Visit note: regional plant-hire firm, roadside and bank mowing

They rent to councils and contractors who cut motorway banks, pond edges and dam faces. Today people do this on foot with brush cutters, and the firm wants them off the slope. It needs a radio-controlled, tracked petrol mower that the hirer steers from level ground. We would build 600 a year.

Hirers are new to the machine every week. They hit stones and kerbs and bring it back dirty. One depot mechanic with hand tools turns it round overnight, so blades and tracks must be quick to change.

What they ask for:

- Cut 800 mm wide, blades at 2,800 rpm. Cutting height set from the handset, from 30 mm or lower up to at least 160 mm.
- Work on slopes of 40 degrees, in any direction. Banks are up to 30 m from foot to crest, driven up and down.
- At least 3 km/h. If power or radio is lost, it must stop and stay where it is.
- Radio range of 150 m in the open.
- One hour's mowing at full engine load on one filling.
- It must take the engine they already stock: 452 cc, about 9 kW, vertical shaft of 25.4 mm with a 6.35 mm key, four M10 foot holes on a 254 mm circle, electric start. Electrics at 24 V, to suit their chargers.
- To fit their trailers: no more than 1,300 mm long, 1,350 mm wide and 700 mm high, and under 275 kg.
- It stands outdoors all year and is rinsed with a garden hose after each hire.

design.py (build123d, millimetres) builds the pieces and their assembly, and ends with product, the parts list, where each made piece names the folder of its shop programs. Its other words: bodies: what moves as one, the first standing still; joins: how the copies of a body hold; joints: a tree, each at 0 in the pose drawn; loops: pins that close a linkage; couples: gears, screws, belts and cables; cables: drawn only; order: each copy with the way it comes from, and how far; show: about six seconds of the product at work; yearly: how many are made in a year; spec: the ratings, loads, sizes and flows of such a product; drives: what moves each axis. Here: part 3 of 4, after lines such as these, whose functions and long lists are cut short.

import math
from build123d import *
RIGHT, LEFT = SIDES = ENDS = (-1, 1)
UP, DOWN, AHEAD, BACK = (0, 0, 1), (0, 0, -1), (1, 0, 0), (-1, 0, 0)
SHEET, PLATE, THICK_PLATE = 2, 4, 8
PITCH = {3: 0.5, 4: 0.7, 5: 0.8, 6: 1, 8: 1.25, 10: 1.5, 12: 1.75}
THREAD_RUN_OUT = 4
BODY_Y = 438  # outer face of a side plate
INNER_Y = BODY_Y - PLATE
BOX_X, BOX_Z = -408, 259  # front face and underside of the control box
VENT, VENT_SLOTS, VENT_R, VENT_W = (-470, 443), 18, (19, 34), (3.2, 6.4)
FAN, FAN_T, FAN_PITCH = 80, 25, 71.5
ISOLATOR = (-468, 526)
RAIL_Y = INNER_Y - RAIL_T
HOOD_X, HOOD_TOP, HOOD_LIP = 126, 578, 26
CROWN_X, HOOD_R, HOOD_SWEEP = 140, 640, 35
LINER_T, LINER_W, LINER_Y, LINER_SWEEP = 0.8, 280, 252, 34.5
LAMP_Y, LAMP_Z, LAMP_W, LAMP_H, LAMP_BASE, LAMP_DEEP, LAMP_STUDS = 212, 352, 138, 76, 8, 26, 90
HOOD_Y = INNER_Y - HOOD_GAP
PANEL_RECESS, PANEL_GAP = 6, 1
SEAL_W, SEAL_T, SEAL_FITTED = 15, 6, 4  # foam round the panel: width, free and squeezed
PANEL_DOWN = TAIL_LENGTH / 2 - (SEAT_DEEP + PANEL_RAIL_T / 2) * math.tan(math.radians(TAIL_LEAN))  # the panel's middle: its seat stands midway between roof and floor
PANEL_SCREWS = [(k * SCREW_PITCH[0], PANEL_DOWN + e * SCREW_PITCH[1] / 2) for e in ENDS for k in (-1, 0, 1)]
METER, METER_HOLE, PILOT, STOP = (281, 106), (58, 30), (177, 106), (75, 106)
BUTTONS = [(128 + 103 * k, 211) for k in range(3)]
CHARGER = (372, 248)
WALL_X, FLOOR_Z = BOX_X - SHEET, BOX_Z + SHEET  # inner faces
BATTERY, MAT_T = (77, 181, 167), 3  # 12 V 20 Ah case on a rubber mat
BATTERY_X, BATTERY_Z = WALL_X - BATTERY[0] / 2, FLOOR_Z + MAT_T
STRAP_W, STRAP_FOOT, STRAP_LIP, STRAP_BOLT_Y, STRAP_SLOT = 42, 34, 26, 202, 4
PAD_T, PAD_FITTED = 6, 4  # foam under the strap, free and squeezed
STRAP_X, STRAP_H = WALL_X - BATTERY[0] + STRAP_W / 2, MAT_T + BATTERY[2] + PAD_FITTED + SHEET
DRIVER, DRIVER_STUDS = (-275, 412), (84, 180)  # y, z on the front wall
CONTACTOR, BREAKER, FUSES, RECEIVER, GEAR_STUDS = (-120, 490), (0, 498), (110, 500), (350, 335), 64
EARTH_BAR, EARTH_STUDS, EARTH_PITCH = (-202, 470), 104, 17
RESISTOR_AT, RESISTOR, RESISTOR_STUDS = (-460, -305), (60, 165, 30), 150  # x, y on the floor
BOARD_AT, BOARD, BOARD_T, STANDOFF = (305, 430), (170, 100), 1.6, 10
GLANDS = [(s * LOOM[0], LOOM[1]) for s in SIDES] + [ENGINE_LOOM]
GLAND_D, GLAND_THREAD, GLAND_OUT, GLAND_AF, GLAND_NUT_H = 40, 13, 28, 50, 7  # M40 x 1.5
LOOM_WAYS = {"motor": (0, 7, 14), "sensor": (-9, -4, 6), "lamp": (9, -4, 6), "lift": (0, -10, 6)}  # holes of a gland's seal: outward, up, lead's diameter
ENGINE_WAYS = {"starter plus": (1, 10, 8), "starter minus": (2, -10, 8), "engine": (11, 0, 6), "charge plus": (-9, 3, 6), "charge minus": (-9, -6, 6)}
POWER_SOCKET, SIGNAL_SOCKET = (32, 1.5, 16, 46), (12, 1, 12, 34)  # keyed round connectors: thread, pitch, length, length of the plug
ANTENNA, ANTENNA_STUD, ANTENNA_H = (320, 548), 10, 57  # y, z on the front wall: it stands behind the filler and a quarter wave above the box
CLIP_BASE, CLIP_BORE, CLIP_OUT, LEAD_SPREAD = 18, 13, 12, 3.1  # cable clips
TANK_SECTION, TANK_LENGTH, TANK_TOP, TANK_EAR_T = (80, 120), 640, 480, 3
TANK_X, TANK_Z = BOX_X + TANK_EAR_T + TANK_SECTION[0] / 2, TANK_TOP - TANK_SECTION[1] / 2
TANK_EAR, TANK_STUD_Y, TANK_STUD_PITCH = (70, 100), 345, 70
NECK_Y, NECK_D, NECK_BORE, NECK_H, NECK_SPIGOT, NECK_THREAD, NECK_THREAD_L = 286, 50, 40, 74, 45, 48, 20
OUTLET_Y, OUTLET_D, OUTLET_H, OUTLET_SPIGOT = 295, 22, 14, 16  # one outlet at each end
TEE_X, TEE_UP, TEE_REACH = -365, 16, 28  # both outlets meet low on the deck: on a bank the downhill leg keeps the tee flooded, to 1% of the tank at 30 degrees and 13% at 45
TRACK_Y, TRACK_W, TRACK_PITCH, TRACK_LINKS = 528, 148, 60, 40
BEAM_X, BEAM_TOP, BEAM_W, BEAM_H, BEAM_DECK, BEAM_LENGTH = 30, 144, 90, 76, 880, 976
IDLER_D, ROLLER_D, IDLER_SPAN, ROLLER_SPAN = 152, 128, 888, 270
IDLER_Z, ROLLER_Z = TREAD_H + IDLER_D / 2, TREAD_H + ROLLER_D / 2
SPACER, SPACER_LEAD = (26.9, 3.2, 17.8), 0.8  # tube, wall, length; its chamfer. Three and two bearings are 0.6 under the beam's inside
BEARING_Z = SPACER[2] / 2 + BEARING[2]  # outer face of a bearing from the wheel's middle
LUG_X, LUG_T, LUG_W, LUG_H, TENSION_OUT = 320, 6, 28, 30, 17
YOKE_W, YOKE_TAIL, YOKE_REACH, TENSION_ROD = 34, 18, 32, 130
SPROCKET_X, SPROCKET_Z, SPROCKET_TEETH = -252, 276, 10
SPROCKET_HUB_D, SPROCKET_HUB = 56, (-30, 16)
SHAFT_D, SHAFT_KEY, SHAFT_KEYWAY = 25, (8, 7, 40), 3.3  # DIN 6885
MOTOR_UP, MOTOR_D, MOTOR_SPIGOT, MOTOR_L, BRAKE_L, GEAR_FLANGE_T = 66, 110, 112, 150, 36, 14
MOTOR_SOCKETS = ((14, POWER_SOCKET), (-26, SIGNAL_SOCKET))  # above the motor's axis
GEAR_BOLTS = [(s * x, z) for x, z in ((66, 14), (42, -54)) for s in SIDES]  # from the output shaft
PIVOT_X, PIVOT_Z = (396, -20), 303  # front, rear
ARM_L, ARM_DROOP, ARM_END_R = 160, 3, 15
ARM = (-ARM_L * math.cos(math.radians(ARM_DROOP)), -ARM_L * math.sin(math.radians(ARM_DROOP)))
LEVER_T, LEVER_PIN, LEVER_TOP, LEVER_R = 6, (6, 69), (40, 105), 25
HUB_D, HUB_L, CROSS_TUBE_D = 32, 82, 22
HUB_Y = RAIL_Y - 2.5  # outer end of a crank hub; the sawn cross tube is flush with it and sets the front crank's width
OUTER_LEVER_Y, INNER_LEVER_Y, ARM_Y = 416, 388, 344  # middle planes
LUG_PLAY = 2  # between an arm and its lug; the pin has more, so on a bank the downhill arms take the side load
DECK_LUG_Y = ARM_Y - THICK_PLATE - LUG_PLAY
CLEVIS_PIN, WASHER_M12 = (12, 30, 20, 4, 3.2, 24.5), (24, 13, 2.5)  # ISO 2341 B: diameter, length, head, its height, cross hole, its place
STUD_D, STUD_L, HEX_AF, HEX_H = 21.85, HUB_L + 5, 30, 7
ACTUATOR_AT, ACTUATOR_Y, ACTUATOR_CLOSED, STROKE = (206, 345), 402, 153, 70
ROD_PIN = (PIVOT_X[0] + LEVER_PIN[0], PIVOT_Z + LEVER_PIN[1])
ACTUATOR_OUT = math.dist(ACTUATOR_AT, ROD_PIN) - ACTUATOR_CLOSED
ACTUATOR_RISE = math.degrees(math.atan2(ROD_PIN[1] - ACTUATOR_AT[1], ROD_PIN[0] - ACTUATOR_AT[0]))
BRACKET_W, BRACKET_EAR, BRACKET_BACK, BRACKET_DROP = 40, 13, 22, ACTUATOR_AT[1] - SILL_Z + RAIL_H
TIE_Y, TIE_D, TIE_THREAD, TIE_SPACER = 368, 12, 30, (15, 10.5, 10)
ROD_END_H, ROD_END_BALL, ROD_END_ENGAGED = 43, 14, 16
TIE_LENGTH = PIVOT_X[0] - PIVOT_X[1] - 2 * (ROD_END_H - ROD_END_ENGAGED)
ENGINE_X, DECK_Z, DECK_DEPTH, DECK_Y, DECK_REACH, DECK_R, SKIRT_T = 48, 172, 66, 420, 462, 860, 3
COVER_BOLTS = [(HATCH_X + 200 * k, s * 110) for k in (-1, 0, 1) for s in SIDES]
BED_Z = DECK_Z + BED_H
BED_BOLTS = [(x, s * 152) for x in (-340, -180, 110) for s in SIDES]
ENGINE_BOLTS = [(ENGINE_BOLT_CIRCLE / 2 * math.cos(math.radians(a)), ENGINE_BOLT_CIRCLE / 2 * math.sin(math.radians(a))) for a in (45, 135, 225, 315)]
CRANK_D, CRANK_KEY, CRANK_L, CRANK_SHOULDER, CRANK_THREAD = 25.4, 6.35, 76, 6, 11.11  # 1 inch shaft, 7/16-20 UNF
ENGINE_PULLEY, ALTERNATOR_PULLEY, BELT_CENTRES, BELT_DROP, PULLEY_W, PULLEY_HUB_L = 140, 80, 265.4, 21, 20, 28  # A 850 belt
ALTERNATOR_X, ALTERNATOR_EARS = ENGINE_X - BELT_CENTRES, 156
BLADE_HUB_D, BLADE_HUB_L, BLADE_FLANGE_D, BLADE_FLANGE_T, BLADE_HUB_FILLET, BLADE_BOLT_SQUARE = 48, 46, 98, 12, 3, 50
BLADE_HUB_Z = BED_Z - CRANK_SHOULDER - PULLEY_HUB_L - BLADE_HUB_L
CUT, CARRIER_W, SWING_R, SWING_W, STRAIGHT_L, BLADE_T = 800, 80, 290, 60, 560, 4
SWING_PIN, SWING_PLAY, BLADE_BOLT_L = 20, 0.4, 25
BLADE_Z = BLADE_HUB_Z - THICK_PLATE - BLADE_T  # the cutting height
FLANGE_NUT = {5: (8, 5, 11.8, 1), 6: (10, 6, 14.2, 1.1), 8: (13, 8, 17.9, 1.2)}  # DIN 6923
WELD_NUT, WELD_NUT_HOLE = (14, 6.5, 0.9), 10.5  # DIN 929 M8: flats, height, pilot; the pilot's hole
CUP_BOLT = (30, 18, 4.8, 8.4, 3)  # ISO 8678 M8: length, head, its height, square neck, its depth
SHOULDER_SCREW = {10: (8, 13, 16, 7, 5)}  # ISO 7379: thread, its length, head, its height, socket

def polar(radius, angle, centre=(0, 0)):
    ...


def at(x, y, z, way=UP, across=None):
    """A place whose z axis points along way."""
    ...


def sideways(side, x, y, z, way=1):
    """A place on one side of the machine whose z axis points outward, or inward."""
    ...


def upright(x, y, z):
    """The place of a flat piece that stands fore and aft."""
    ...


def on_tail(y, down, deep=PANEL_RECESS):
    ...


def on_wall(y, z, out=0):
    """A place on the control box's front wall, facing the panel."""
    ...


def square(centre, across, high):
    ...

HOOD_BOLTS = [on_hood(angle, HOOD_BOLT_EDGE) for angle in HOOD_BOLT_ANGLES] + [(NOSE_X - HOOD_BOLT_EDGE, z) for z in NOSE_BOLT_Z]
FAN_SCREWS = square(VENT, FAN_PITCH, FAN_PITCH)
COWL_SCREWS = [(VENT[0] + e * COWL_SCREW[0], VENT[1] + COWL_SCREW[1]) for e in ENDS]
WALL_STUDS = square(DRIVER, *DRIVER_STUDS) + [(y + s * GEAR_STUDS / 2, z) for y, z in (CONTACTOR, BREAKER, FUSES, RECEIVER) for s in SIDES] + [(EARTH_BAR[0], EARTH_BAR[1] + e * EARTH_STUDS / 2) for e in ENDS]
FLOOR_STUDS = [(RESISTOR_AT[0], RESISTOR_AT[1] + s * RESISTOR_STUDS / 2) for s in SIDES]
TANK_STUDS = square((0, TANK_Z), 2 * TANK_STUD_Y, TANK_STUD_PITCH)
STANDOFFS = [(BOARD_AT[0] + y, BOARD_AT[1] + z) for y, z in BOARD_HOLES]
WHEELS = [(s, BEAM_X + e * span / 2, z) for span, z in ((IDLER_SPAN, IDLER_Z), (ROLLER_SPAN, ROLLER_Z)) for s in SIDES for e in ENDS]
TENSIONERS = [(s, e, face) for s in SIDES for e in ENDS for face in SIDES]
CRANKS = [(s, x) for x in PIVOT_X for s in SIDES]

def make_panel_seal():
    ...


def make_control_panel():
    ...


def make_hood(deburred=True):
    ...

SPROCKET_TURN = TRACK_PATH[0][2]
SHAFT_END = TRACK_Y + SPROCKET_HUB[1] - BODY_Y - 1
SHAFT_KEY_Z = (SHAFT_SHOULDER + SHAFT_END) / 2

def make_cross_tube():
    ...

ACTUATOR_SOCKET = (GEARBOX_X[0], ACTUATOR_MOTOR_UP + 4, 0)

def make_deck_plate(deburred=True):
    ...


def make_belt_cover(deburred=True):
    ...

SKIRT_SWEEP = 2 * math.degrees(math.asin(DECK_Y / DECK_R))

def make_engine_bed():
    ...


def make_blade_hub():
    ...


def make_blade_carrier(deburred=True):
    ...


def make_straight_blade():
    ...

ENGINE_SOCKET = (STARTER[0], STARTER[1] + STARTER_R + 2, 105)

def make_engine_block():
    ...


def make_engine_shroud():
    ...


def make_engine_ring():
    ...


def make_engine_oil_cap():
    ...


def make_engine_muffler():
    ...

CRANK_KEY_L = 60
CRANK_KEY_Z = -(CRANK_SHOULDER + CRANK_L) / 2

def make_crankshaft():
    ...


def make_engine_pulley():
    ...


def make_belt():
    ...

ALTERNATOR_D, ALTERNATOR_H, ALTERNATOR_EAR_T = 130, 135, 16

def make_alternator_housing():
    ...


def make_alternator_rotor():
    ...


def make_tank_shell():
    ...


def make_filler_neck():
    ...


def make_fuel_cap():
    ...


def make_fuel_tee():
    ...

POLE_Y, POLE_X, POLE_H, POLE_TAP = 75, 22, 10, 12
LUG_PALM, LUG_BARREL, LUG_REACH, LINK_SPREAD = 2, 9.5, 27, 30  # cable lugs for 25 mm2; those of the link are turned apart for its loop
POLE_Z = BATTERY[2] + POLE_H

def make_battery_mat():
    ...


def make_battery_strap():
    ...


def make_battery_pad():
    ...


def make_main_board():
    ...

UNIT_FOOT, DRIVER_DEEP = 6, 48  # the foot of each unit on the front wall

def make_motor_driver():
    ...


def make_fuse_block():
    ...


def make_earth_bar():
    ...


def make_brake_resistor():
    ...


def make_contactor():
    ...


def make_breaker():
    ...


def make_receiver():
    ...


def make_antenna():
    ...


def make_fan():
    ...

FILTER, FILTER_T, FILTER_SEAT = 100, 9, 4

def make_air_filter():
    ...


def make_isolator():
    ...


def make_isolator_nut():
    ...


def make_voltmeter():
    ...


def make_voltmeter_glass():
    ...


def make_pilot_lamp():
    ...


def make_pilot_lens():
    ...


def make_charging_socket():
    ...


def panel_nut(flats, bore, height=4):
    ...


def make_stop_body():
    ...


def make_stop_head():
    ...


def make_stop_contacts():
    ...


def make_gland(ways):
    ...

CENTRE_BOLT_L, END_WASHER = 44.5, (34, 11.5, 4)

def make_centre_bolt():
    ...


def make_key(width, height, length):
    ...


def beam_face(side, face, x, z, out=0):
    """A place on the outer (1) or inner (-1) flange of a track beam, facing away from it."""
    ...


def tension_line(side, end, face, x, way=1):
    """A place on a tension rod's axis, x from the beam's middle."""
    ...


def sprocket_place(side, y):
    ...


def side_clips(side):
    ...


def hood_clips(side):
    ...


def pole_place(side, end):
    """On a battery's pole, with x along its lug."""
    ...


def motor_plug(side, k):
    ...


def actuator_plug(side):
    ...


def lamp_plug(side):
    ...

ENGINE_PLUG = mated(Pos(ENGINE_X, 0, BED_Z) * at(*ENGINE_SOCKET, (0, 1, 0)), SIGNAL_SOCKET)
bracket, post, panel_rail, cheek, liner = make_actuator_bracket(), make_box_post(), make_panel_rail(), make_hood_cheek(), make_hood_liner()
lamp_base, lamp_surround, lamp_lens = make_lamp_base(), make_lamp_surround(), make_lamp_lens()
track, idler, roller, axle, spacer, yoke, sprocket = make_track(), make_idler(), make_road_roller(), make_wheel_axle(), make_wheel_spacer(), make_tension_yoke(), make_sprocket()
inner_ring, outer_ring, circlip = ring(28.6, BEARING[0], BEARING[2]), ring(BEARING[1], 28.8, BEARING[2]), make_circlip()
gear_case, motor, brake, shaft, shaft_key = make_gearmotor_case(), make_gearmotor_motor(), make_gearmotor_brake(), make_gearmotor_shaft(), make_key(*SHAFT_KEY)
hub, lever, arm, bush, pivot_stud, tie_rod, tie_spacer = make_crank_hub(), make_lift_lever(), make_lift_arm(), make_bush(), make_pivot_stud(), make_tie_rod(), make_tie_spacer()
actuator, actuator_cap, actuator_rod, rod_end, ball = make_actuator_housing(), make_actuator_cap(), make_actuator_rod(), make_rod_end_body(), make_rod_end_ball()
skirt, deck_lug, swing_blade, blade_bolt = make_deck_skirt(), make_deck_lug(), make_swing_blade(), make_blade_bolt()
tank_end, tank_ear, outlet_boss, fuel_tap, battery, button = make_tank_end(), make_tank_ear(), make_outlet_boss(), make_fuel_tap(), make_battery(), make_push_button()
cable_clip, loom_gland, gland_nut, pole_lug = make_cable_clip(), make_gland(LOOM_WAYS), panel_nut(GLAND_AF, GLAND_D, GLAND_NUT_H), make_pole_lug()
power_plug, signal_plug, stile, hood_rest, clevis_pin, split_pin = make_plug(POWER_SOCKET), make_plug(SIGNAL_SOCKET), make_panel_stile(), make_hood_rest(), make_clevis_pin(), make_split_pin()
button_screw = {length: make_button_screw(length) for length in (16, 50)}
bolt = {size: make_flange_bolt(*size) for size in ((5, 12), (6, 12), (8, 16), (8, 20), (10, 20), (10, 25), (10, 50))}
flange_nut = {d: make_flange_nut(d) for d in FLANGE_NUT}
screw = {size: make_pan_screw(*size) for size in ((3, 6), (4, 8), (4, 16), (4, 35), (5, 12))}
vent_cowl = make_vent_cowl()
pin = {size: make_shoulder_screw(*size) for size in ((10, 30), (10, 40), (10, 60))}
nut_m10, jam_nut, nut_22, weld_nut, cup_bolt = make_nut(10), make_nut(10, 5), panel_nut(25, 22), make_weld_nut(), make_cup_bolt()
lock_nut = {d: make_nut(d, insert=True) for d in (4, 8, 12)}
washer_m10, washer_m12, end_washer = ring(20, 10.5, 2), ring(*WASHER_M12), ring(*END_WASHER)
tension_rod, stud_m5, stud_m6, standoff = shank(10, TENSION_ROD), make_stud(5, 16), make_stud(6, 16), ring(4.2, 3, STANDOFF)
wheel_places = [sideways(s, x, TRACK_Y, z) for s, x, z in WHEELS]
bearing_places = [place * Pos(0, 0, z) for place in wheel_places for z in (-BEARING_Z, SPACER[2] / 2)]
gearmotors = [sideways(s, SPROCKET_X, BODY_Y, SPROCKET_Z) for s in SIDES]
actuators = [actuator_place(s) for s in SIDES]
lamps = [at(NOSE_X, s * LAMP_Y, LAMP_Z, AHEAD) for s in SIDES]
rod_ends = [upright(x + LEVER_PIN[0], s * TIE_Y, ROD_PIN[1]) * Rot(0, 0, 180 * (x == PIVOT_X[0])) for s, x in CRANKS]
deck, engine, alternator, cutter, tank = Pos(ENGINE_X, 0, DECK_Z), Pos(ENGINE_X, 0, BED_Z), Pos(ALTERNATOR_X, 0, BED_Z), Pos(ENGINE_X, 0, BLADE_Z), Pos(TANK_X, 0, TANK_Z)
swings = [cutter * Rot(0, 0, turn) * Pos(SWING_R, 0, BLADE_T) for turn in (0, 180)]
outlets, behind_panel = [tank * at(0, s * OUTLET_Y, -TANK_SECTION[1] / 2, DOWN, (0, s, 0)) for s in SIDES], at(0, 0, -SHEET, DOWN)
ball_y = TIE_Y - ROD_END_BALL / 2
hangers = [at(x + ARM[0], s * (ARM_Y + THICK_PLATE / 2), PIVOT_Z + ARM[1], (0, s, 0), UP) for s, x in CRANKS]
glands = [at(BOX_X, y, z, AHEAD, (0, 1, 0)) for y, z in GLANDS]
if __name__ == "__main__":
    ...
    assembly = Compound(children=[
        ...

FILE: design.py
        *[place * idler for place in wheel_places[:4]],  # Idler
        *[place * roller for place in wheel_places[4:]],  # Road roller
        *[place * outer_ring for place in bearing_places],  # Wheel bearing outer ring
        *[place * inner_ring for place in bearing_places],  # Wheel bearing inner ring
        *[place * Pos(0, 0, BEARING_Z) * circlip for place in wheel_places],  # Wheel circlip
        *[place * axle for place in wheel_places],  # Wheel axle
        *[place * Pos(0, 0, z) * spacer for place in wheel_places for z in (-BEARING_Z - SPACER[2], -SPACER[2] / 2, BEARING_Z)],  # Wheel spacer
        *[beam_face(s, face, x, z, PLATE * (z == IDLER_Z)) * bolt[10, 25] for s, x, z in WHEELS for face in SIDES],  # Axle bolt
        *[at(BEAM_X + e * IDLER_SPAN / 2, s * (TRACK_Y + face * BEAM_W / 2), IDLER_Z, (0, s * face, 0), (e, 0, 0)) * yoke for s, e, face in TENSIONERS],  # Tension yoke
        *[tension_line(*place, IDLER_SPAN / 2 - YOKE_REACH + PLATE + 2) * tension_rod for place in TENSIONERS],  # Tension rod
        *[tension_line(*place, LUG_X + way * LUG_T / 2, way) * nut_m10 for place in TENSIONERS for way in ENDS],  # Tension nut
        *[place * gear_case for place in gearmotors],  # Gearmotor case
        *[place * motor for place in gearmotors],  # Gearmotor motor
        *[place * brake for place in gearmotors],  # Gearmotor brake
        *[motor_plug(s, 0) * power_plug for s in SIDES],  # Motor plug
        *[motor_plug(s, 1) * signal_plug for s in SIDES],  # Sensor plug
        *[sprocket_place(s, BODY_Y) * shaft for s in SIDES],  # Gearmotor shaft
        *[sideways(s, SPROCKET_X + x, INNER_Y, SPROCKET_Z + z, -1) * button_screw[16] for s in SIDES for x, z in GEAR_BOLTS],  # Gearmotor bolt
        *[sprocket_place(s, BODY_Y) * at(SHAFT_D / 2 - 4, 0, SHAFT_KEY_Z, AHEAD, UP) * shaft_key for s in SIDES],  # Sprocket key
        *[sprocket_place(s, TRACK_Y) * sprocket for s in SIDES],  # Sprocket
        *[sprocket_place(s, TRACK_Y + SPROCKET_HUB[1]) * end_washer for s in SIDES],  # Sprocket washer
        *[sprocket_place(s, TRACK_Y + SPROCKET_HUB[1] + END_WASHER[2]) * bolt[10, 25] for s in SIDES],  # Sprocket bolt, thread lock
        *[Pos(0, s * TRACK_Y, 0) * track for s in SIDES],  # Rubber track

        *[upright(x, s * (HUB_Y - HUB_L / 2), PIVOT_Z) * hub for s, x in CRANKS],  # Crank hub
        *[upright(x, s * INNER_LEVER_Y, PIVOT_Z) * lever for s, x in CRANKS],  # Lift lever
        *[upright(x, s * OUTER_LEVER_Y, PIVOT_Z) * lever for s, x in CRANKS[:2]],  # Lift lever
        *[upright(x, s * ARM_Y, PIVOT_Z) * Rot(0, 0, ARM_DROOP) * arm for s, x in CRANKS],  # Lift arm
        upright(PIVOT_X[0] + LEVER_TOP[0], HUB_Y, PIVOT_Z + LEVER_TOP[1]) * make_cross_tube(),  # Cross tube-1
        *[sideways(s, x, y, PIVOT_Z, way) * bush for s, x in CRANKS for y, way in ((HUB_Y, 1), (HUB_Y - HUB_L, -1))],  # Crank bush
        *[sideways(s, x, RAIL_Y - STUD_L, PIVOT_Z) * pivot_stud for s, x in CRANKS],  # Pivot stud
        *[sideways(s, x, BODY_Y, PIVOT_Z) * bolt[10, 50] for s, x in CRANKS[:2]],  # Front pivot bolt
        *[sideways(s, x, BODY_Y, PIVOT_Z) * button_screw[50] for s, x in CRANKS[2:]],  # Rear pivot bolt
        *[place * actuator for place in actuators],  # Actuator housing
        *[place * actuator_cap for place in actuators],  # Actuator cap
        *[actuator_plug(s) * signal_plug for s in SIDES],  # Actuator plug
        *[place * Pos(ACTUATOR_CLOSED + ACTUATOR_OUT, 0, 0) * actuator_rod for place in actuators],  # Actuator rod
        *[sideways(s, ACTUATOR_AT[0], RAIL_Y - BRACKET_W, ACTUATOR_AT[1]) * pin[10, 40] for s in SIDES],  # Actuator pin
        *[sideways(s, ACTUATOR_AT[0], RAIL_Y - BRACKET_W, ACTUATOR_AT[1], -1) * lock_nut[8] for s in SIDES],  # Actuator pin nut
        *[sideways(s, x + LEVER_PIN[0], ball_y, ROD_PIN[1]) * pin[10, 60] for s, x in CRANKS[:2]],  # Front lever pin
        *[sideways(s, x + LEVER_PIN[0], OUTER_LEVER_Y + LEVER_T / 2, ROD_PIN[1]) * washer_m10 for s, x in CRANKS[:2]],  # Lever pin washer
        *[sideways(s, x + LEVER_PIN[0], ball_y, ROD_PIN[1]) * pin[10, 30] for s, x in CRANKS[2:]],  # Rear lever pin
        *[sideways(s, x + LEVER_PIN[0], ball_y, ROD_PIN[1], -1) * lock_nut[8] for s, x in CRANKS],  # Lever pin nut
        *[sideways(s, x + LEVER_PIN[0], ball_y + ROD_END_BALL, ROD_PIN[1]) * tie_spacer for s, x in CRANKS],  # Tie spacer
        *[place * ball for place in rod_ends],  # Rod end ball
        *[place * rod_end for place in rod_ends],  # Rod end
        *[place * at(ROD_END_H, 0, 0, AHEAD) * jam_nut for place in rod_ends],  # Tie rod nut
        *[at(sum(PIVOT_X) / 2 + LEVER_PIN[0], s * TIE_Y, ROD_PIN[1], AHEAD) * tie_rod for s in SIDES],  # Tie rod
        *[place * clevis_pin for place in hangers],  # Deck pin
        *[place * at(0, 0, -2 * THICK_PLATE - LUG_PLAY, DOWN) * washer_m12 for place in hangers],  # Deck pin washer
        *[place * Pos(0, 0, -CLEVIS_PIN[-1]) * split_pin for place in hangers],  # Deck split pin

        deck * make_deck_plate(),  # Deck plate-1
        *[deck * Rot(0, 0, turn) * Pos(DECK_REACH - DECK_R, 0, 0) * Rot(0, 0, -SKIRT_SWEEP / 2) * skirt for turn in (0, 180)],  # Deck skirt
        *[upright(x + ARM[0], s * DECK_LUG_Y, PIVOT_Z + ARM[1]) * deck_lug for s, x in CRANKS],  # Deck lug
        *[deck * Pos(x, y, 0) * weld_nut for x, y in COVER_BOLTS],  # Cover nut
        engine * make_engine_bed(),  # Engine bed-1
        *[deck * at(x, y, -PLATE, DOWN) * bolt[8, 20] for x, y in BED_BOLTS],  # Bed bolt
        *[deck * Pos(x, y, PLATE) * flange_nut[8] for x, y in BED_BOLTS],  # Bed nut
        engine * make_engine_block(),  # Engine block-1
        engine * make_engine_shroud(),  # Engine shroud-1
        engine * make_engine_ring(),  # Engine fan ring-1
        engine * make_engine_oil_cap(),  # Engine oil cap-1
        engine * make_engine_muffler(),  # Engine muffler-1
        engine * make_crankshaft(),  # Engine crankshaft-1
        ENGINE_PLUG * signal_plug,  # Engine plug-1
        *[engine * at(x, y, -PLATE, DOWN) * bolt[10, 20] for x, y in ENGINE_BOLTS],  # Engine bolt
        engine * at(CRANK_D / 2 - 3.6, 0, CRANK_KEY_Z, AHEAD, UP) * make_key(CRANK_KEY, CRANK_KEY, CRANK_KEY_L),  # Crankshaft key-1
        engine * Pos(0, 0, -BELT_DROP) * make_engine_pulley(),  # Engine pulley-1
        engine * Pos(0, 0, -BELT_DROP) * make_belt(),  # Alternator belt-1
        alternator * make_alternator_housing(),  # Alternator housing-1
        alternator * make_alternator_rotor(),  # Alternator rotor-1
        *[alternator * at(0, s * ALTERNATOR_EARS / 2, -PLATE, DOWN) * cup_bolt for s in SIDES],  # Alternator bolt
        *[alternator * Pos(0, s * ALTERNATOR_EARS / 2, ALTERNATOR_EAR_T) * flange_nut[8] for s in SIDES],  # Alternator nut
        deck * Pos(0, 0, -PLATE) * make_belt_cover(),  # Belt cover-1
        *[deck * at(x, y, -PLATE - SKIRT_T, DOWN) * bolt[8, 16] for x, y in COVER_BOLTS],  # Cover bolt
        Pos(ENGINE_X, 0, BLADE_HUB_Z) * make_blade_hub(),  # Blade hub-1
        cutter * Pos(0, 0, BLADE_T) * make_blade_carrier(),  # Blade carrier-1
        cutter * Rot(0, 0, 90) * make_straight_blade(),  # Straight blade-1
        *[cutter * at(x, y, 0, DOWN) * bolt[10, 25] for x, y in square((0, 0), BLADE_BOLT_SQUARE, BLADE_BOLT_SQUARE)],  # Carrier bolt
        cutter * at(0, 0, 0, DOWN) * end_washer,  # Centre washer-1
        cutter * at(0, 0, -END_WASHER[2], DOWN) * make_centre_bolt(),  # Centre bolt-1
        *[place * Pos(0, 0, -BLADE_T - SWING_PLAY) * swing_blade for place in swings],  # Swing blade
        *[place * blade_bolt for place in swings],  # Blade bolt
        *[place * Pos(0, 0, THICK_PLATE) * lock_nut[12] for place in swings],  # Blade nut

        tank * make_tank_shell(),  # Tank shell-1
        *[tank * sideways(s, 0, TANK_LENGTH / 2, 0) * tank_end for s in SIDES],  # Tank end
        *[at(BOX_X, s * TANK_STUD_Y, TANK_Z, AHEAD, (0, s, 0)) * tank_ear for s in SIDES],  # Tank ear
        Pos(TANK_X, NECK_Y, TANK_TOP) * make_filler_neck(),  # Filler neck-1
        *[place * outlet_boss for place in outlets],  # Outlet boss
        Pos(TANK_X, NECK_Y, TANK_TOP + NECK_H) * make_fuel_cap(),  # Fuel cap-1
        *[place * Pos(0, 0, OUTLET_H) * fuel_tap for place in outlets],  # Fuel tap
        Pos(TEE_X, 0, DECK_Z) * make_fuel_tee(),  # Fuel tee-1
        at(TEE_X, 0, DECK_Z - PLATE, DOWN) * bolt[6, 12],  # Tee bolt-1
        *[at(WALL_X, y, z, AHEAD) * stud_m6 for y, z in TANK_STUDS],  # Tank stud
        *[at(BOX_X + TANK_EAR_T, y, z, AHEAD) * flange_nut[6] for y, z in TANK_STUDS],  # Tank nut

        *[on_wall(y, z, -SHEET) * stud_m5 for y, z in WALL_STUDS],  # Wall stud
        *[on_wall(y, z, UNIT_FOOT) * flange_nut[5] for y, z in WALL_STUDS],  # Wall nut
        on_wall(*DRIVER) * make_motor_driver(),  # Motor driver-1
        on_wall(*CONTACTOR) * make_contactor(),  # Contactor-1
        on_wall(*BREAKER) * make_breaker(),  # Circuit breaker-1
        on_wall(*RECEIVER) * make_receiver(),  # Radio receiver-1
        on_wall(*FUSES) * make_fuse_block(),  # Fuse block-1
        on_wall(*EARTH_BAR) * make_earth_bar(),  # Earth bar-1
        Pos(*RESISTOR_AT, FLOOR_Z) * make_brake_resistor(),  # Brake resistor-1

        *[Pos(x, y, BOX_Z) * stud_m5 for x, y in FLOOR_STUDS],  # Floor stud
        *[Pos(x, y, FLOOR_Z + SHEET) * flange_nut[5] for x, y in FLOOR_STUDS],  # Floor nut
        at(BOX_X, *ANTENNA, AHEAD, (0, 1, 0)) * make_antenna(),  # Antenna-1
        on_wall(*ANTENNA) * panel_nut(17, 12),  # Antenna nut-1
        *[on_wall(y, z, -SHEET) * standoff for y, z in STANDOFFS],  # Board standoff
        on_wall(*BOARD_AT, STANDOFF - SHEET) * make_main_board(),  # Main board-1
        *[on_wall(y, z, STANDOFF - SHEET + BOARD_T) * screw[3, 6] for y, z in STANDOFFS],  # Board screw
        *[place * loom_gland for place in glands[:2]],  # Loom gland
        glands[2] * make_gland(ENGINE_WAYS),  # Engine gland-1
        *[on_wall(y, z) * gland_nut for y, z in GLANDS],  # Gland nut
        Pos(BATTERY_X, 0, FLOOR_Z) * make_battery_mat(),  # Battery mat-1
        *[Pos(BATTERY_X, s * BATTERY[1] / 2, BATTERY_Z) * battery for s in SIDES],  # Battery
        Pos(STRAP_X, 0, FLOOR_Z) * make_battery_strap(),  # Battery strap-1
        Pos(STRAP_X, 0, FLOOR_Z) * make_battery_pad(),  # Battery pad-1
        *[pole_place(s, e) * pole_lug for s in SIDES for e in ENDS],  # Pole lug
        *[pole_place(s, e) * Pos(0, 0, LUG_PALM) * bolt[5, 12] for s in SIDES for e in ENDS],  # Pole bolt
        *[at(STRAP_X, s * STRAP_BOLT_Y, BOX_Z, DOWN) * bolt[6, 12] for s in SIDES],  # Strap bolt
        *[Pos(STRAP_X, s * STRAP_BOLT_Y, FLOOR_Z + SHEET) * flange_nut[6] for s in SIDES],  # Strap nut
        sideways(RIGHT, VENT[0], INNER_Y, VENT[1], -1) * make_fan(),  # Fan-1
        *[sideways(RIGHT, x, BODY_Y, z) * screw[4, 35] for x, z in FAN_SCREWS],  # Fan screw
        *[sideways(RIGHT, x, INNER_Y - FAN_T, z, -1) * lock_nut[4] for x, z in FAN_SCREWS],  # Fan nut
        sideways(LEFT, VENT[0], BODY_Y, VENT[1]) * make_air_filter(),  # Air filter-1
        *[sideways(LEFT, x, BODY_Y + FILTER_SEAT, z) * screw[4, 16] for x, z in FAN_SCREWS],  # Filter screw
        *[sideways(LEFT, x, INNER_Y, z, -1) * lock_nut[4] for x, z in FAN_SCREWS],  # Filter nut
        *[sideways(s, VENT[0], BODY_Y, VENT[1]) * vent_cowl for s in SIDES],  # Vent cowl
        *[sideways(s, x, BODY_Y + SHEET, z) * screw[4, 8] for s in SIDES for x, z in COWL_SCREWS],  # Cowl screw, thread lock
        sideways(LEFT, ISOLATOR[0], INNER_Y, ISOLATOR[1]) * make_isolator(),  # Isolator switch-1
        sideways(LEFT, ISOLATOR[0], BODY_Y, ISOLATOR[1]) * make_isolator_nut(),  # Isolator nut-1
        on_tail(0, PANEL_DOWN) * make_control_panel(),  # Control panel-1
        on_tail(0, PANEL_DOWN, PANEL_RECESS + SHEET) * make_panel_seal(),  # Panel seal-1
        *[on_tail(*place) * screw[5, 12] for place in PANEL_SCREWS],  # Panel screw, thread lock
        on_tail(*METER) * make_voltmeter(),  # Voltmeter-1
        on_tail(*METER) * make_voltmeter_glass(),  # Voltmeter display-1
        on_tail(*PILOT) * make_pilot_lamp(),  # Pilot lamp-1
        on_tail(*PILOT) * make_pilot_lens(),  # Pilot lamp lens-1
        on_tail(*PILOT) * behind_panel * nut_22,  # Pilot lamp nut-1
        on_tail(*STOP) * make_stop_body(),  # Emergency stop body-1
        on_tail(*STOP) * make_stop_head(),  # Emergency stop head-1
        on_tail(*STOP) * behind_panel * nut_22,  # Emergency stop nut-1
        on_tail(*STOP) * make_stop_contacts(),  # Emergency stop contacts-1
        *[on_tail(*place) * button for place in BUTTONS],  # Push button
        *[on_tail(*place) * behind_panel * nut_22 for place in BUTTONS],  # Push button nut
        on_tail(*CHARGER) * make_charging_socket(),  # Charging socket-1
        on_tail(*CHARGER) * behind_panel * nut_22,  # Charging socket nut-1

        Pos(0, 0, 0) * make_hood(),  # Hood-1
        *[upright(0, s * (HOOD_Y - PLATE / 2), 0) * cheek for s in SIDES],  # Hood cheek
        *[upright(CROWN_X, s * LINER_Y, HOOD_TOP - HOOD_R) * Rot(0, 0, 90 - LINER_SWEEP) * liner for s in SIDES],  # Hood liner
        *[sideways(s, x, BODY_Y, z) * bolt[8, 16] for s in SIDES for x, z in HOOD_BOLTS],  # Hood bolt
        *[sideways(s, x, HOOD_Y - PLATE, z, -1) * weld_nut for s in SIDES for x, z in HOOD_BOLTS],  # Hood nut
        *[place * cable_clip for clips in (side_clips, hood_clips) for s in SIDES for place in clips(s)],  # Cable clip
        *[place * lamp_base for place in lamps],  # Lamp base
        *[place * lamp_surround for place in lamps],  # Lamp surround
        *[place * lamp_lens for place in lamps],  # Lamp lens
        *[lamp_plug(s) * signal_plug for s in SIDES],  # Lamp plug
        *[place * at(e * LAMP_STUDS / 2, 0, -SHEET, DOWN) * flange_nut[5] for place in lamps for e in ENDS],  # Lamp nut
    ])

# ---------------------------------------------------------------- product

YELLOW, BLACK, ZINC = "#e6a408 paint", "black paint", "zinc steel"
STEEL, STRONG_STEEL = "mild steel S235", "structural steel S355"
TRACK_RATED, TRACK_PEAK, SPROCKET_RPM, BLADE_RPM, ACTUATOR_N, ACTUATOR_SPEED = 94, 230, 94, 2800, 1500, 6
PATCH = "with thread-lock patch"
ACROSS = (0, 1, 0)
NAMED_SIDES = list(zip(SIDES, ("right", "left")))


def made(material, finish, *names, **more):
    return {name: {"folder": name.lower().replace(" ", "_"), "material": material, "finish": finish, **more} for name in names}


def standard(name, *names, **more):
    return {piece: {"bought": name, **more} for piece in names}


def thread(male, d, pitch, start, end, x=0, y=0):
    return {"male": male, "d": d, "pitch": pitch, "from": [x, y, start], "to": [x, y, end]}


def unit(name, *parts):
    """The parts of one bought unit: piece, material, finish, grams, then its threads."""
    return {piece: {"bought": name, "material": material, "finish": finish, "grams": grams, **({"threads": threads} if threads else {})} for piece, material, finish, grams, *threads in parts}


def flange_bolts(d, length, grams, *names, lock="serrated"):
    return unit(f"hex flange bolt M{d} x {length}, class 8.8, zinc plated, DIN 6921, {lock}", *[(name, "steel, class 8.8", ZINC, grams, thread(True, d, PITCH[d], -2 * PITCH[d], -length)) for name in names])


def flange_nuts(d, grams, *names):
    return unit(f"serrated flange nut M{d}, class 8, zinc plated, DIN 6923", *[(name, "steel, class 8", ZINC, grams, thread(False, d, PITCH[d], 0, FLANGE_NUT[d][1])) for name in names])


def shoulder_screws(d, length, grams, name):
    size, thread_l = SHOULDER_SCREW[d][:2]
    return unit(f"shoulder screw {d} x {length}, M{size}, ISO 7379, 12.9, zinc flake", (name, "alloy steel 12.9", ZINC, grams, thread(True, size, PITCH[size], 0, -thread_l)))


def button_screws(length, grams, name):
    return unit(f"flanged button head screw M10 x {length}, class 10.9, zinc flake, ISO 7380-2, {PATCH}", (name, "steel, class 10.9", ZINC, grams, thread(True, 10, 1.5, -3, -length)))


def socket_thread(size, root, way):
    return {"male": True, "d": size[0], "pitch": size[1], "from": list(root), "to": list(Vector(root) + Vector(way) * size[2])}


def plugs(size, poles, grams, *names):
    return unit(f"keyed round plug M{size[0]} x {size[1]}, IP67, {poles}", *[(name, "pa6", "black plastic", grams, thread(False, size[0], size[1], 4 - size[2], 0)) for name in names])


def cable_glands(ways, name):
    holes = ", ".join(str(d) for _, _, d in ways.values())
    return unit(f"cable gland M{GLAND_D} x 1.5, nylon, IP68, with a seal for leads of {holes}", (name, "pa6", "black plastic", 55, thread(True, GLAND_D, 1.5, 0, -GLAND_THREAD)))


def panel_threads(pitch, length):
    return thread(True, 22, pitch, 0, -length), thread(False, 22, pitch, 0, 4)


PIECES = {
    **made(STRONG_STEEL, YELLOW, "Right side plate", "Left side plate", "Track beam", "End gusset", "Mid gusset", "Actuator bracket", "Nose tube", "Control box", "Chassis rail"),
    **made(STEEL, YELLOW, "Tension lug", "Box post", "Panel rail", "Panel stile", "Control panel", "Hood", "Hood cheek", "Hood rest", "Vent cowl", "Tank shell", "Tank end", "Tank ear", "Outlet boss"),
    **made(STEEL, YELLOW, "Filler neck", threads=[thread(True, NECK_THREAD, 2, NECK_H - NECK_THREAD_L + THREAD_RUN_OUT, NECK_H)]),
    **made("steel DC01", "#b9873c paint", "Hood liner"),
    **made(STEEL, BLACK, "Crank hub", "Lift lever", "Lift arm", "Cross tube", "Deck plate", "Deck skirt", "Deck lug", "Belt cover", "Engine bed", "Battery strap", "Tension yoke"),
    **made("cast steel", BLACK, "Idler", "Road roller", "Sprocket"),
    **made("steel C45", ZINC, "Wheel axle", "Pivot stud", "Blade hub"),
    **made("steel C45", BLACK, "Tie rod", threads=[thread(True, 10, 1.5, e * (TIE_LENGTH / 2 - TIE_THREAD + THREAD_RUN_OUT), e * TIE_LENGTH / 2) for e in ENDS]),
    **made(STEEL, ZINC, "Wheel spacer", "Tie spacer"),
    **made(STRONG_STEEL, BLACK, "Blade carrier"),
    **made("wear steel 450 HB", BLACK, "Straight blade", "Swing blade"),
    **made("alloy steel 42CrMo4", ZINC, "Blade bolt", threads=[thread(True, 12, 1.75, THREAD_RUN_OUT, BLADE_BOLT_L)]),
    **made("FR4", "green", "Main board"),
    **unit(f"rubber track {TRACK_W} x {TRACK_PITCH} x {TRACK_LINKS} links, steel cords and forged link cores", ("Rubber track", "rubber NR", "black rubber", 10500)),
    **unit(f"brushless gear motor 24 V 1000 W, {TRACK_RATED} N m at {SPROCKET_RPM} rpm, gearbox 32:1, Hall sensor encoder, spring brake",
           ("Gearmotor case", "aluminium and steel", "#8c8f92 paint", 3800, *[thread(False, 10, 1.5, 0, GEAR_FLANGE_T, x, y) for x, y in GEAR_BOLTS]),
           ("Gearmotor motor", "steel and copper", "dark grey paint", 5800),
           ("Gearmotor brake", "aluminium", "aluminium", 1100, *[socket_thread(size, (0, MOTOR_UP + up, -MOTOR_L - BRAKE_L), DOWN) for up, size in MOTOR_SOCKETS]),
           ("Gearmotor shaft", "steel", "bright steel", 450, thread(False, 10, 1.5, SHAFT_END, SHAFT_END - 28))),
    **unit(f"electric linear actuator 24 V, {ACTUATOR_N} N, {ACTUATOR_SPEED} mm/s, stroke {STROKE}, with limit switches and a current limit of 4 A",
           ("Actuator housing", "aluminium", "aluminium", 760, socket_thread(SIGNAL_SOCKET, ACTUATOR_SOCKET, BACK)), ("Actuator cap", "pa6", "black plastic", 10), ("Actuator rod", "stainless steel", "chrome", 200)),
    **unit("four-stroke petrol motor 452 cc, 9 kW, vertical shaft 25.4 mm, 24 V electric start, with governor, automatic choke, fuel pump, oil switch and spark arrester",
           ("Engine block", "aluminium and steel", "#606264 paint", 25000, *[thread(False, 10, 1.5, 0, 18, x, y) for x, y in ENGINE_BOLTS]),
           ("Engine shroud", "pp and steel", "black plastic", 4200, socket_thread(SIGNAL_SOCKET, ENGINE_SOCKET, ACROSS)), ("Engine fan ring", "pp", "#c8202c plastic", 60), ("Engine oil cap", "pa6", "#f0c010 plastic", 25),
           ("Engine muffler", "steel", BLACK, 2000), ("Engine crankshaft", "steel", "bright steel", 700, thread(False, CRANK_THREAD, 1.27, -CRANK_L, 32 - CRANK_L))),
    **unit("alternator 28 V 1500 W with regulator, avalanche diodes and pulley A 80",
           ("Alternator housing", "aluminium and copper", "aluminium", 4700),
           ("Alternator rotor", "steel", ZINC, 780)),
    **unit("V-belt pulley A 140, bore 25.4 with keyway", ("Engine pulley", "cast iron", "blackened steel", 1500)),
    **standard("V-belt A, 13 x 8, inside length 850", "Alternator belt", material="rubber", finish="black rubber", grams=93, flexible=True),
    **unit("rod end SI 10 T/K, female M10, ball bore 10",
           ("Rod end", "zinc steel", ZINC, 55, {"male": False, "d": 10, "pitch": 1.5, "from": [ROD_END_H, 0, 0], "to": [ROD_END_H - 20, 0, 0]}), ("Rod end ball", "bearing steel", "chrome", 17)),
    **unit("flanged composite bush 22 x 25 x 20, flange 32", ("Crank bush", "mild steel strip with sintered bronze and PTFE lining", "tin-plated steel", 20)),
    **unit("bore circlip DIN 472 47 x 1.75, groove 49.5 x 1.85", ("Wheel circlip", "spring steel", "blackened spring steel", 6.5)),
    **unit("parallel key DIN6885 A 8 x 7 x 40, steel C45", ("Sprocket key", "steel C45", "bright steel", 17)),
    **unit("square key 6.35 x 6.35 x 60, round ends", ("Crankshaft key", "steel C45", "bright steel", 18)),
    **standard("hardened washer 11.5 x 34 x 4", "Sprocket washer", "Centre washer", material="steel", finish=ZINC, grams=25),
    **unit("hexagon bolt 7/16-20 UNF x 1 3/4, grade 8, with thread lock", ("Centre bolt", "steel, class 10.9", ZINC, 45, thread(True, CRANK_THREAD, 1.27, -10, -CENTRE_BOLT_L))),
    **unit("fuel cap M48 x 2 with seal and two-way breather valve: air in at 1 kPa, nothing out under 10 kPa", ("Fuel cap", "pa6", "black plastic", 70, thread(False, NECK_THREAD, 2, -16, 0))),
    **unit("fuel tap M10 x 1 with sealing ring and strainer, for 6 mm hose", ("Fuel tap", "zinc", "zinc", 45, thread(True, 10, 1, 0, -10))),
    **unit("hose tee for 6 mm fuel hose, with an M6 foot", ("Fuel tee", "brass", "nickel", 45, thread(False, 6, 1, 0, 10))),
    **unit("sealed lead-acid battery 12 V 20 Ah, 300 A for 5 s", ("Battery", "abs and lead", "black plastic", 5900, *[thread(False, 5, 0.8, POLE_Z, POLE_Z - POLE_TAP, POLE_X, e * POLE_Y) for e in ENDS])),
    **unit("crimp lug 25 mm2, M5", ("Pole lug", "copper", "tin-plated steel", 9)),
    **unit("fuse block 32 V with cover, three MIDI fuses of 200 A, 80 A and 30 A on one bus", ("Fuse block", "pbt and copper", "black plastic", 130)),
    **unit("bus bar 250 A, five M6 studs on an insulating foot", ("Earth bar", "pbt and copper", "black plastic", 110)),
    **unit("dual brushless motor driver 24 V, 2 x 60 A, 2 x 125 A for 5 s, with brake outputs, a brake chopper and an input for its resistor's thermal switch", ("Motor driver", "aluminium", "aluminium", 1400)),
    **unit("aluminium-housed brake resistor 0.8 ohm, 200 W, 20 kJ a descent, with thermal switch", ("Brake resistor", "aluminium", "aluminium", 550)),
    **unit("sealed DC contactor 24 V 250 A", ("Contactor", "pbt and copper", "black plastic", 400)),
    **unit("thermal circuit breaker 24 V 150 A, self-resetting, 250 A for 30 s", ("Circuit breaker", "pbt and copper", "black plastic", 150)),
    **unit("radio receiver 2.4 GHz, 5 V, S.BUS, with antenna socket", ("Radio receiver", "abs", "black plastic", 25)),
    **unit("elbow stub antenna 2.4 GHz, sealed M12 stud", ("Antenna", "tpu", "black plastic", 20, thread(True, 12, 1, 0, -ANTENNA_STUD)), ("Antenna nut", "brass", "nickel", 4, thread(False, 12, 1, 0, 4))),
    **unit("axial fan 80 x 80 x 25, 24 V 2.4 W, 64 m3/h", ("Fan", "pbt, glass-filled", "black plastic", 74)),
    **unit("fan filter guard for an 80 mm fan, with mat", ("Air filter", "abs", "grey plastic", 35)),
    **unit("two-pole battery isolator switch 24 V 250 A", ("Isolator switch", "pa6 and copper", "black plastic", 160, thread(True, 22, 1.5, 0, 18)), ("Isolator nut", "pa6", "black plastic", 8, thread(False, 22, 1.5, 0, 8))),
    **unit("snap-in panel voltmeter 24 V", ("Voltmeter", "abs", "dark grey plastic", 25), ("Voltmeter display", "glass", "#5f9a96 plastic", 3)),
    **unit("panel indicator lamp 22 mm, LED, 24 V DC, blue", ("Pilot lamp", "brass, nickel-plated", "nickel", 48, panel_threads(1, 28)[0]),
           ("Pilot lamp lens", "pc", "#1848e0 plastic", 1), ("Pilot lamp nut", "brass, nickel-plated", "nickel", 4, panel_threads(1, 28)[1])),
    **unit("emergency stop button 22 mm, 35 mm head, twist release, 2 NC and 1 NO, 10 A", ("Emergency stop body", "pa6", "black plastic", 14, panel_threads(1.5, 13)[0]),
           ("Emergency stop head", "pa6", "red plastic", 14), ("Emergency stop nut", "pa6", "grey plastic", 4, panel_threads(1.5, 13)[1]), ("Emergency stop contacts", "pa6", "grey plastic", 40)),
    **unit("panel push button 22 mm, flush, 24 V 5 A", ("Push button", "stainless steel 304", "stainless steel", 34, panel_threads(1, 16)[0]), ("Push button nut", "nickel brass", "nickel", 5, panel_threads(1, 16)[1])),
    **unit("charging socket 22 mm, 24 V 16 A, 3 poles, IP67, with captive screw cap and mating plug", ("Charging socket", "pa6", "black plastic", 35, panel_threads(1, 16)[0]), ("Charging socket nut", "pa6", "black plastic", 4, panel_threads(1, 16)[1])),
    **unit("LED work lamp 24 V 10 W, sealed, with a keyed two-pole socket", ("Lamp base", "aluminium", "white paint", 170, *[thread(True, 5, 0.8, 0, -12, e * LAMP_STUDS / 2) for e in ENDS], socket_thread(SIGNAL_SOCKET, (0, 0, 0), DOWN)),
           ("Lamp surround", "pc", "#d82830 plastic", 35), ("Lamp lens", "pc", "#c4bcba plastic", 30)),
    **cable_glands(LOOM_WAYS, "Loom gland"), **cable_glands(ENGINE_WAYS, "Engine gland"),
    **unit(f"gland lock nut M{GLAND_D} x 1.5, nylon", ("Gland nut", "pa6", "black plastic", 8, thread(False, GLAND_D, 1.5, 0, GLAND_NUT_H))),
    **plugs(POWER_SOCKET, "3 poles, 60 A, 125 A for 5 s", 90, "Motor plug"), **plugs(SIGNAL_SOCKET, "8 poles, 2 A", 15, "Sensor plug"),
    **plugs(SIGNAL_SOCKET, "4 poles, 12 A", 15, "Actuator plug", "Engine plug"), **plugs(SIGNAL_SOCKET, "2 poles, 12 A", 15, "Lamp plug"),
    **unit("clevis pin ISO2341 B 12 x 30, 3.2 mm cross hole, zinc-plated", ("Deck pin", "free-cutting steel", ZINC, 35)),
    **standard("split pin 3.2 x 20, ISO 1234, zinc plated; its legs are opened after fitting", "Deck split pin", material="mild steel", finish=ZINC, grams=1.4, set=True),
    **standard(f"closed-cell EPDM foam seal {SEAL_W} x {SEAL_T}, self-adhesive", "Panel seal", material="foam", finish="black rubber", grams=28),
    **unit("sealed ball bearing 6204-2RS, 20 x 47 x 14", ("Wheel bearing outer ring", "bearing steel", "bright steel", 76), ("Wheel bearing inner ring", "bearing steel", "bright steel", 32)),
    **standard(f"rubber mat, {MAT_T} thick, self-adhesive", "Battery mat", material="rubber EPDM", finish="black rubber", grams=95),
    **standard(f"EPDM foam tape 30 x {PAD_T}, self-adhesive", "Battery pad", material="foam", finish="black rubber", grams=14),
    **standard(f"self-adhesive cable clip, reclosable, for a bundle of {CLIP_BORE}", "Cable clip", material="pa6", finish="black plastic", grams=1.5),
    **flange_bolts(5, 12, 4, "Pole bolt"), **flange_bolts(6, 12, 7, "Strap bolt", "Tee bolt"), **flange_bolts(8, 16, 16, "Hood bolt", "Cover bolt"), **flange_bolts(8, 20, 17, "Bed bolt"), **flange_bolts(10, 25, 31, "Axle bolt"),
    **button_screws(16, 19, "Gearmotor bolt"), **button_screws(50, 36, "Rear pivot bolt"), **flange_bolts(10, 50, 44, "Front pivot bolt", lock=PATCH), **flange_bolts(10, 20, 28, "Engine bolt", lock=PATCH),
    **flange_bolts(10, 25, 31, "Sprocket bolt, thread lock", "Carrier bolt", lock=PATCH),
    **unit(f"cup head bolt with short square neck M8 x {CUP_BOLT[0]}, class 8.8, zinc plated, ISO 8678", ("Alternator bolt", "steel, class 8.8", ZINC, 18, thread(True, 8, 1.25, -8, -CUP_BOLT[0]))),
    **standard("hexagon weld nut M8, DIN 929, plain", "Hood nut", material="mild steel", finish=YELLOW, grams=6, threads=[thread(False, 8, 1.25, -WELD_NUT[2], WELD_NUT[1])]),
    **standard("hexagon weld nut M8, DIN 929, plain", "Cover nut", material="mild steel", finish=BLACK, grams=6, threads=[thread(False, 8, 1.25, -WELD_NUT[2], WELD_NUT[1])]),
    **flange_nuts(5, 2, "Wall nut", "Floor nut", "Lamp nut"), **flange_nuts(6, 4, "Tank nut", "Strap nut"), **flange_nuts(8, 8, "Alternator nut", "Bed nut"),
    **shoulder_screws(10, 30, 33, "Rear lever pin"), **shoulder_screws(10, 40, 39, "Actuator pin"), **shoulder_screws(10, 60, 51, "Front lever pin"),
    **standard(f"ROD M10x{TENSION_ROD}", "Tension rod", material="mild steel", finish="blackened steel"), **standard("ISO4032 M10", "Tension nut"), **standard("ISO4035 M10", "Tie rod nut"),
    **standard("ISO7040 M8", "Actuator pin nut", "Lever pin nut"),
    **standard("ISO7040 M12", "Blade nut"), **standard("ISO10511 M4", "Fan nut", "Filter nut"), **standard("ISO7089 M10", "Lever pin washer"), **standard("ISO7089 M12", "Deck pin washer"),
    **standard("ISO7045 M3x6", "Board screw"), **standard("ISO7045 M4x8", "Cowl screw, thread lock"), **standard("ISO7045 M4x16", "Filter screw"), **standard("ISO7045 M4x35", "Fan screw"), **standard("ISO7045 M5x12", "Panel screw, thread lock"),
    **standard("STUD M5x16", "Wall stud", "Floor stud", finish=YELLOW), **standard("STUD M6x16", "Tank stud"), **standard(f"STANDOFF M3x{STANDOFF}", "Board standoff"),
}


def copy(piece, k=0):
    return f"{piece}-{k + 1}"


def batch(piece, count, k=0):
    """The k-th run of count copies."""
    return [copy(piece, k * count + n) for n in range(count)]


def one_each(*pieces, k=0):
    return [copy(piece, k) for piece in pieces]


def wheel_copy(k):
    return copy("Idler", k) if k < 4 else copy("Road roller", k - 4)


def wheel_name(k):
    side, x, _ = WHEELS[k]
    return f"{dict(NAMED_SIDES)[side]} {'front' if x > BEAM_X else 'rear'} {'idler' if k < 4 else 'roller'}"


def crank_copies(k):
    return [*one_each("Crank hub", "Lift lever", "Lift arm", "Lever pin nut", "Tie spacer", "Rod end ball", "Deck pin", "Deck pin washer", "Deck split pin", k=k), *batch("Crank bush", 2, k)]


SIDE_PLATES = ("Right side plate-1", "Left side plate-1")
SIDE_CLIPS, HOOD_CLIPS = [batch("Cable clip", 4, k) for k in range(2)], [[copy("Cable clip", 8 + 3 * k + n) for n in range(3)] for k in range(2)]
ENGINE = one_each("Engine block", "Engine shroud", "Engine fan ring", "Engine oil cap", "Engine muffler")

BODIES = {
    "frame": [],
    "front crank": [*crank_copies(0), *crank_copies(1), "Lift lever-5", "Lift lever-6", "Cross tube-1", *batch("Front lever pin", 2), *batch("Lever pin washer", 2)],
    "deck": ["Deck plate-1", "Engine bed-1", "Alternator housing-1", "Alternator belt-1", "Belt cover-1", "Fuel tee-1", "Tee bolt-1", "Engine plug-1", *ENGINE,
             *[name for piece in ("Deck skirt", "Alternator bolt", "Alternator nut") for name in batch(piece, 2)],
             *[name for piece in ("Bed bolt", "Bed nut", "Cover bolt", "Cover nut") for name in batch(piece, 6)],
             *[name for piece in ("Deck lug", "Engine bolt") for name in batch(piece, 4)]],
    "cutter": [*one_each("Engine crankshaft", "Crankshaft key", "Engine pulley", "Blade hub", "Blade carrier", "Straight blade", "Centre washer", "Centre bolt"),
               *batch("Carrier bolt", 4), *batch("Blade bolt", 2), *batch("Blade nut", 2)],
    "alternator rotor": ["Alternator rotor-1"],
    **{wheel_name(k): [wheel_copy(k), copy("Wheel circlip", k), *batch("Wheel bearing outer ring", 2, k)] for k in range(len(WHEELS))},
    **{f"swing blade {k + 1}": [copy("Swing blade", k)] for k in range(2)},
}
for k, (side, name) in enumerate(NAMED_SIDES):
    BODIES |= {
        f"{name} sprocket": one_each("Gearmotor shaft", "Sprocket key", "Sprocket", "Sprocket washer", "Sprocket bolt, thread lock", k=k),
        f"{name} rear crank": [*crank_copies(k + 2), copy("Rear lever pin", k)],
        f"{name} tie rod": [*one_each("Tie rod", "Rod end", "Tie rod nut", k=k), *one_each("Rod end", "Tie rod nut", k=k + 2)],
        f"{name} actuator": one_each("Actuator housing", "Actuator cap", "Actuator plug", k=k),
        f"{name} actuator rod": [copy("Actuator rod", k)],
    }


def joined(how, piece, *others):
    return [[other, piece, how] for other in others]


# Steel is MIG welded, the weld nuts by their projections; the hood liners are coated apart and bonded in
JOINS = [
    *joined("weld", "Hood-1", *batch("Hood cheek", 2)), *joined("glue", "Hood-1", *batch("Hood liner", 2)),
    *joined("weld", "Deck plate-1", *batch("Deck skirt", 2), *batch("Deck lug", 4), *batch("Cover nut", len(COVER_BOLTS))),
    *joined("weld", "Tank shell-1", *batch("Tank end", 2), *batch("Tank ear", 2), "Filler neck-1", *batch("Outlet boss", 2)),
    *joined("weld", "Cross tube-1", "Lift lever-1", "Lift lever-2", "Lift lever-5", "Lift lever-6"),
    *joined("press", "Control box-1", *batch("Wall stud", len(WALL_STUDS)), *batch("Floor stud", 2), *batch("Tank stud", 4), *batch("Board standoff", len(STANDOFFS))),  # clinched into the sheet
    *joined("weld", "Control box-1", *batch("Panel rail", 2)), *joined("glue", "Control panel-1", "Panel seal-1"),
    *joined("snap", "Control panel-1", "Voltmeter-1"),
    *joined("glue", "Control box-1", "Battery mat-1"), *joined("glue", "Battery strap-1", "Battery pad-1"),
    *[[copy("Tension rod", k), copy("Tension yoke", k), "weld"] for k in range(len(TENSIONERS))],
]
for k, plate in enumerate(SIDE_PLATES):
    JOINS += joined("weld", plate, *one_each("Chassis rail", "Track beam", "Box post", "Hood rest", k=k), *batch("End gusset", 2, k), *batch("Mid gusset", 2, k), *batch("Panel rail", 2), "Control box-1")
    JOINS += joined("weld", copy("Track beam", k), *batch("Tension lug", 4, k), *batch("End gusset", 2, k), *batch("Mid gusset", 2, k))
    JOINS += joined("weld", copy("Chassis rail", k), copy("Actuator bracket", k), "Nose tube-1") + joined("weld", copy("Box post", k), *batch("Panel rail", 2), copy("Panel stile", k))
    JOINS += joined("weld", copy("Panel stile", k), *batch("Panel rail", 2))
    JOINS += joined("weld", copy("Crank hub", k), copy("Lift lever", k + 4)) + joined("weld", copy("Hood cheek", k), *batch("Hood nut", len(HOOD_BOLTS), k))
    JOINS += joined("glue", plate, *SIDE_CLIPS[k]) + joined("glue", copy("Hood cheek", k), *HOOD_CLIPS[k][:-1]) + joined("glue", "Hood-1", HOOD_CLIPS[k][-1])
for k in range(len(CRANKS)):
    JOINS += joined("weld", copy("Crank hub", k), *one_each("Lift lever", "Lift arm", k=k)) + joined("press", copy("Crank hub", k), *batch("Crank bush", 2, k))
for k in range(len(WHEELS)):
    JOINS += joined("press", wheel_copy(k), *batch("Wheel bearing outer ring", 2, k)) + joined("snap", wheel_copy(k), copy("Wheel circlip", k))


def hinge(name, on, moves, point, axis=ACROSS, **more):
    return {"name": name, "type": "hinge", "on": on, "moves": moves, "at": list(point), "axis": list(axis), **more}


def loop(a, b, point):
    return {"between": [a, b], "at": list(point), "axis": list(ACROSS)}


ROD_WAY = (math.cos(math.radians(ACTUATOR_RISE)), 0, math.sin(math.radians(ACTUATOR_RISE)))
LIFT_RANGE = [-ACTUATOR_OUT, STROKE - ACTUATOR_OUT]  # the whole stroke, between the limit switches: cutting height 21 to 180
JOINTS = [
    # The cranks, rods and deck have no ranges of their own: the two lifts move them, always together
    hinge("front crank", "frame", "front crank", (PIVOT_X[0], 0, PIVOT_Z)),
    hinge("deck", "front crank", "deck", (PIVOT_X[0] + ARM[0], 0, PIVOT_Z + ARM[1])),
    hinge("blade", "deck", "cutter", (ENGINE_X, 0, BED_Z), DOWN),
    hinge("alternator", "deck", "alternator rotor", (ALTERNATOR_X, 0, BED_Z), DOWN),
    *[hinge(f"swing blade {k + 1}", "cutter", f"swing blade {k + 1}", (ENGINE_X - e * SWING_R, 0, BLADE_Z), UP, holds_by="load") for k, e in enumerate(ENDS)],
    *[hinge(wheel_name(k), "frame", wheel_name(k), (x, s * TRACK_Y, z)) for k, (s, x, z) in enumerate(WHEELS)],
]
LOOPS, COUPLES = [], [{"follows": "alternator", "drive": "blade", "between": ["Alternator rotor-1", "Engine pulley-1"], "belt": "Alternator belt-1"}]
DRIVES = [{"joint": "blade", "by": ["Engine block-1", "Engine crankshaft-1"], "rated": 28, "peak": 31, "speed": 6 * BLADE_RPM}]
for k, (side, name) in enumerate(NAMED_SIDES):
    JOINTS += [
        hinge(f"{name} track", "frame", f"{name} sprocket", (SPROCKET_X, side * TRACK_Y, SPROCKET_Z)),
        hinge(f"{name} rear crank", "frame", f"{name} rear crank", (PIVOT_X[1], side * INNER_LEVER_Y, PIVOT_Z)),
        hinge(f"{name} tie rod", "front crank", f"{name} tie rod", (ROD_PIN[0], side * TIE_Y, ROD_PIN[1])),
        hinge(f"{name} actuator", "frame", f"{name} actuator", (ACTUATOR_AT[0], side * ACTUATOR_Y, ACTUATOR_AT[1])),
        {"name": f"{name} lift", "type": "slide", "on": f"{name} actuator", "moves": f"{name} actuator rod", "at": [ROD_PIN[0], side * ACTUATOR_Y, ROD_PIN[1]], "axis": list(ROD_WAY), "range": LIFT_RANGE},
    ]
    LOOPS += [
        loop(f"{name} actuator rod", "front crank", (ROD_PIN[0], side * ACTUATOR_Y, ROD_PIN[1])),
        loop(f"{name} tie rod", f"{name} rear crank", (PIVOT_X[1] + LEVER_PIN[0], side * TIE_Y, ROD_PIN[1])),
        loop("deck", f"{name} rear crank", (PIVOT_X[1] + ARM[0], side * ARM_Y, PIVOT_Z + ARM[1])),
    ]
    COUPLES += [{"follows": wheel_name(n), "drive": f"{name} track", "between": [wheel_copy(n), copy("Sprocket", k)], "belt": copy("Rubber track", k)} for n, wheel_at in enumerate(WHEELS) if wheel_at[0] == side]
    DRIVES += [
        {"joint": f"{name} track", "by": one_each("Gearmotor case", "Gearmotor shaft", k=k), "rated": TRACK_RATED, "peak": TRACK_PEAK, "speed": 6 * SPROCKET_RPM, "brake": True},
        {"joint": f"{name} lift", "by": one_each("Actuator housing", "Actuator rod", k=k), "rated": ACTUATOR_N, "peak": ACTUATOR_N, "speed": ACTUATOR_SPEED, "brake": True},  # a self-locking screw holds it
    ]


def put(copies, way=None, travel=60):
    return {"put": [copies] if isinstance(copies, str) else copies, **({"from": list(way), "travel": travel} if way else {})}


def through_tail(copies, *moves):
    """Pieces that go into the control box through the panel's opening."""
    return {"put": [copies] if isinstance(copies, str) else copies, "path": [*map(list, moves), [-200, 0, 0]]}


def group(name, steps, way=None, travel=60):
    return [{"group": name, "steps": steps}, put("@" + name, way, travel)]


def out(side, way=1):
    return (0, side * way, 0)


def side_frame(k, side):
    return [
        put(SIDE_PLATES[k]), put(copy("Chassis rail", k), out(side, -1)), put(one_each("Actuator bracket", "Hood rest", k=k), out(side, -1)),
        *group(f"beam {k + 1}", [put(copy("Track beam", k)), *[put(batch("Tension lug", 4, k)[n::2], out(side, face)) for n, face in enumerate(SIDES)]], out(side)),
        put(batch("End gusset", 2, k) + batch("Mid gusset", 2, k), UP, 200),
    ]


def wheel_steps(k, side):
    spacers, outward = batch("Wheel spacer", 3, k), out(side)
    bearings = [one_each("Wheel bearing outer ring", "Wheel bearing inner ring", k=2 * k + n) for n in range(2)]
    steps = group(wheel_name(k), [
        put(wheel_copy(k)), put(bearings[0], outward), put(spacers[1], outward), put(bearings[1], outward), put(copy("Wheel circlip", k), outward, 20),
        put(copy("Wheel axle", k), outward, 90), put(spacers[0], out(side, -1), 30), put(spacers[2], outward, 30)], DOWN, 150)
    for n, face in enumerate(SIDES, 2 * k):
        if k < 4:
            end = TENSIONERS[n][1]
            back_nut, push_nut = batch("Tension nut", 2, n)
            steps += group(f"tensioner {n + 1}", [put(copy("Tension yoke", n)), put(copy("Tension rod", n), (-end, 0, 0), 10), put(push_nut, (-end, 0, 0), 50)], (end, 0, 0), 50)
            steps.append(put(back_nut, (-end, 0, 0), 40))
        steps.append(put(copy("Axle bolt", n), out(side, face), 30))
    return steps


def drive_steps(k, side):
    return [
        put(one_each("Gearmotor case", "Gearmotor motor", "Gearmotor brake", "Gearmotor shaft", k=k), out(side), 220), put(batch("Gearmotor bolt", 4, k), out(side, -1), 20),
        put(one_each("Motor plug", "Sensor plug", k=k), out(side, -1), 20),
        put(copy("Sprocket key", k), (polar(1, SPROCKET_TURN)[0], 0, polar(1, SPROCKET_TURN)[1]), 15),
        *[put(name, out(side)) for name in one_each("Sprocket", "Sprocket washer", "Sprocket bolt, thread lock", k=k)],
    ]


def crank_weldment(k, side):
    levers = [copy("Lift lever", k)] + [copy("Lift lever", k + 4)] * (k < 2)
    return [put(copy("Crank hub", k)), *[put(name, out(side)) for name in levers], put(copy("Lift arm", k), out(side, -1))]


def bush_steps(k, side):
    return [put(name, out(side, way), 20) for name, way in zip(batch("Crank bush", 2, k), (1, -1))]
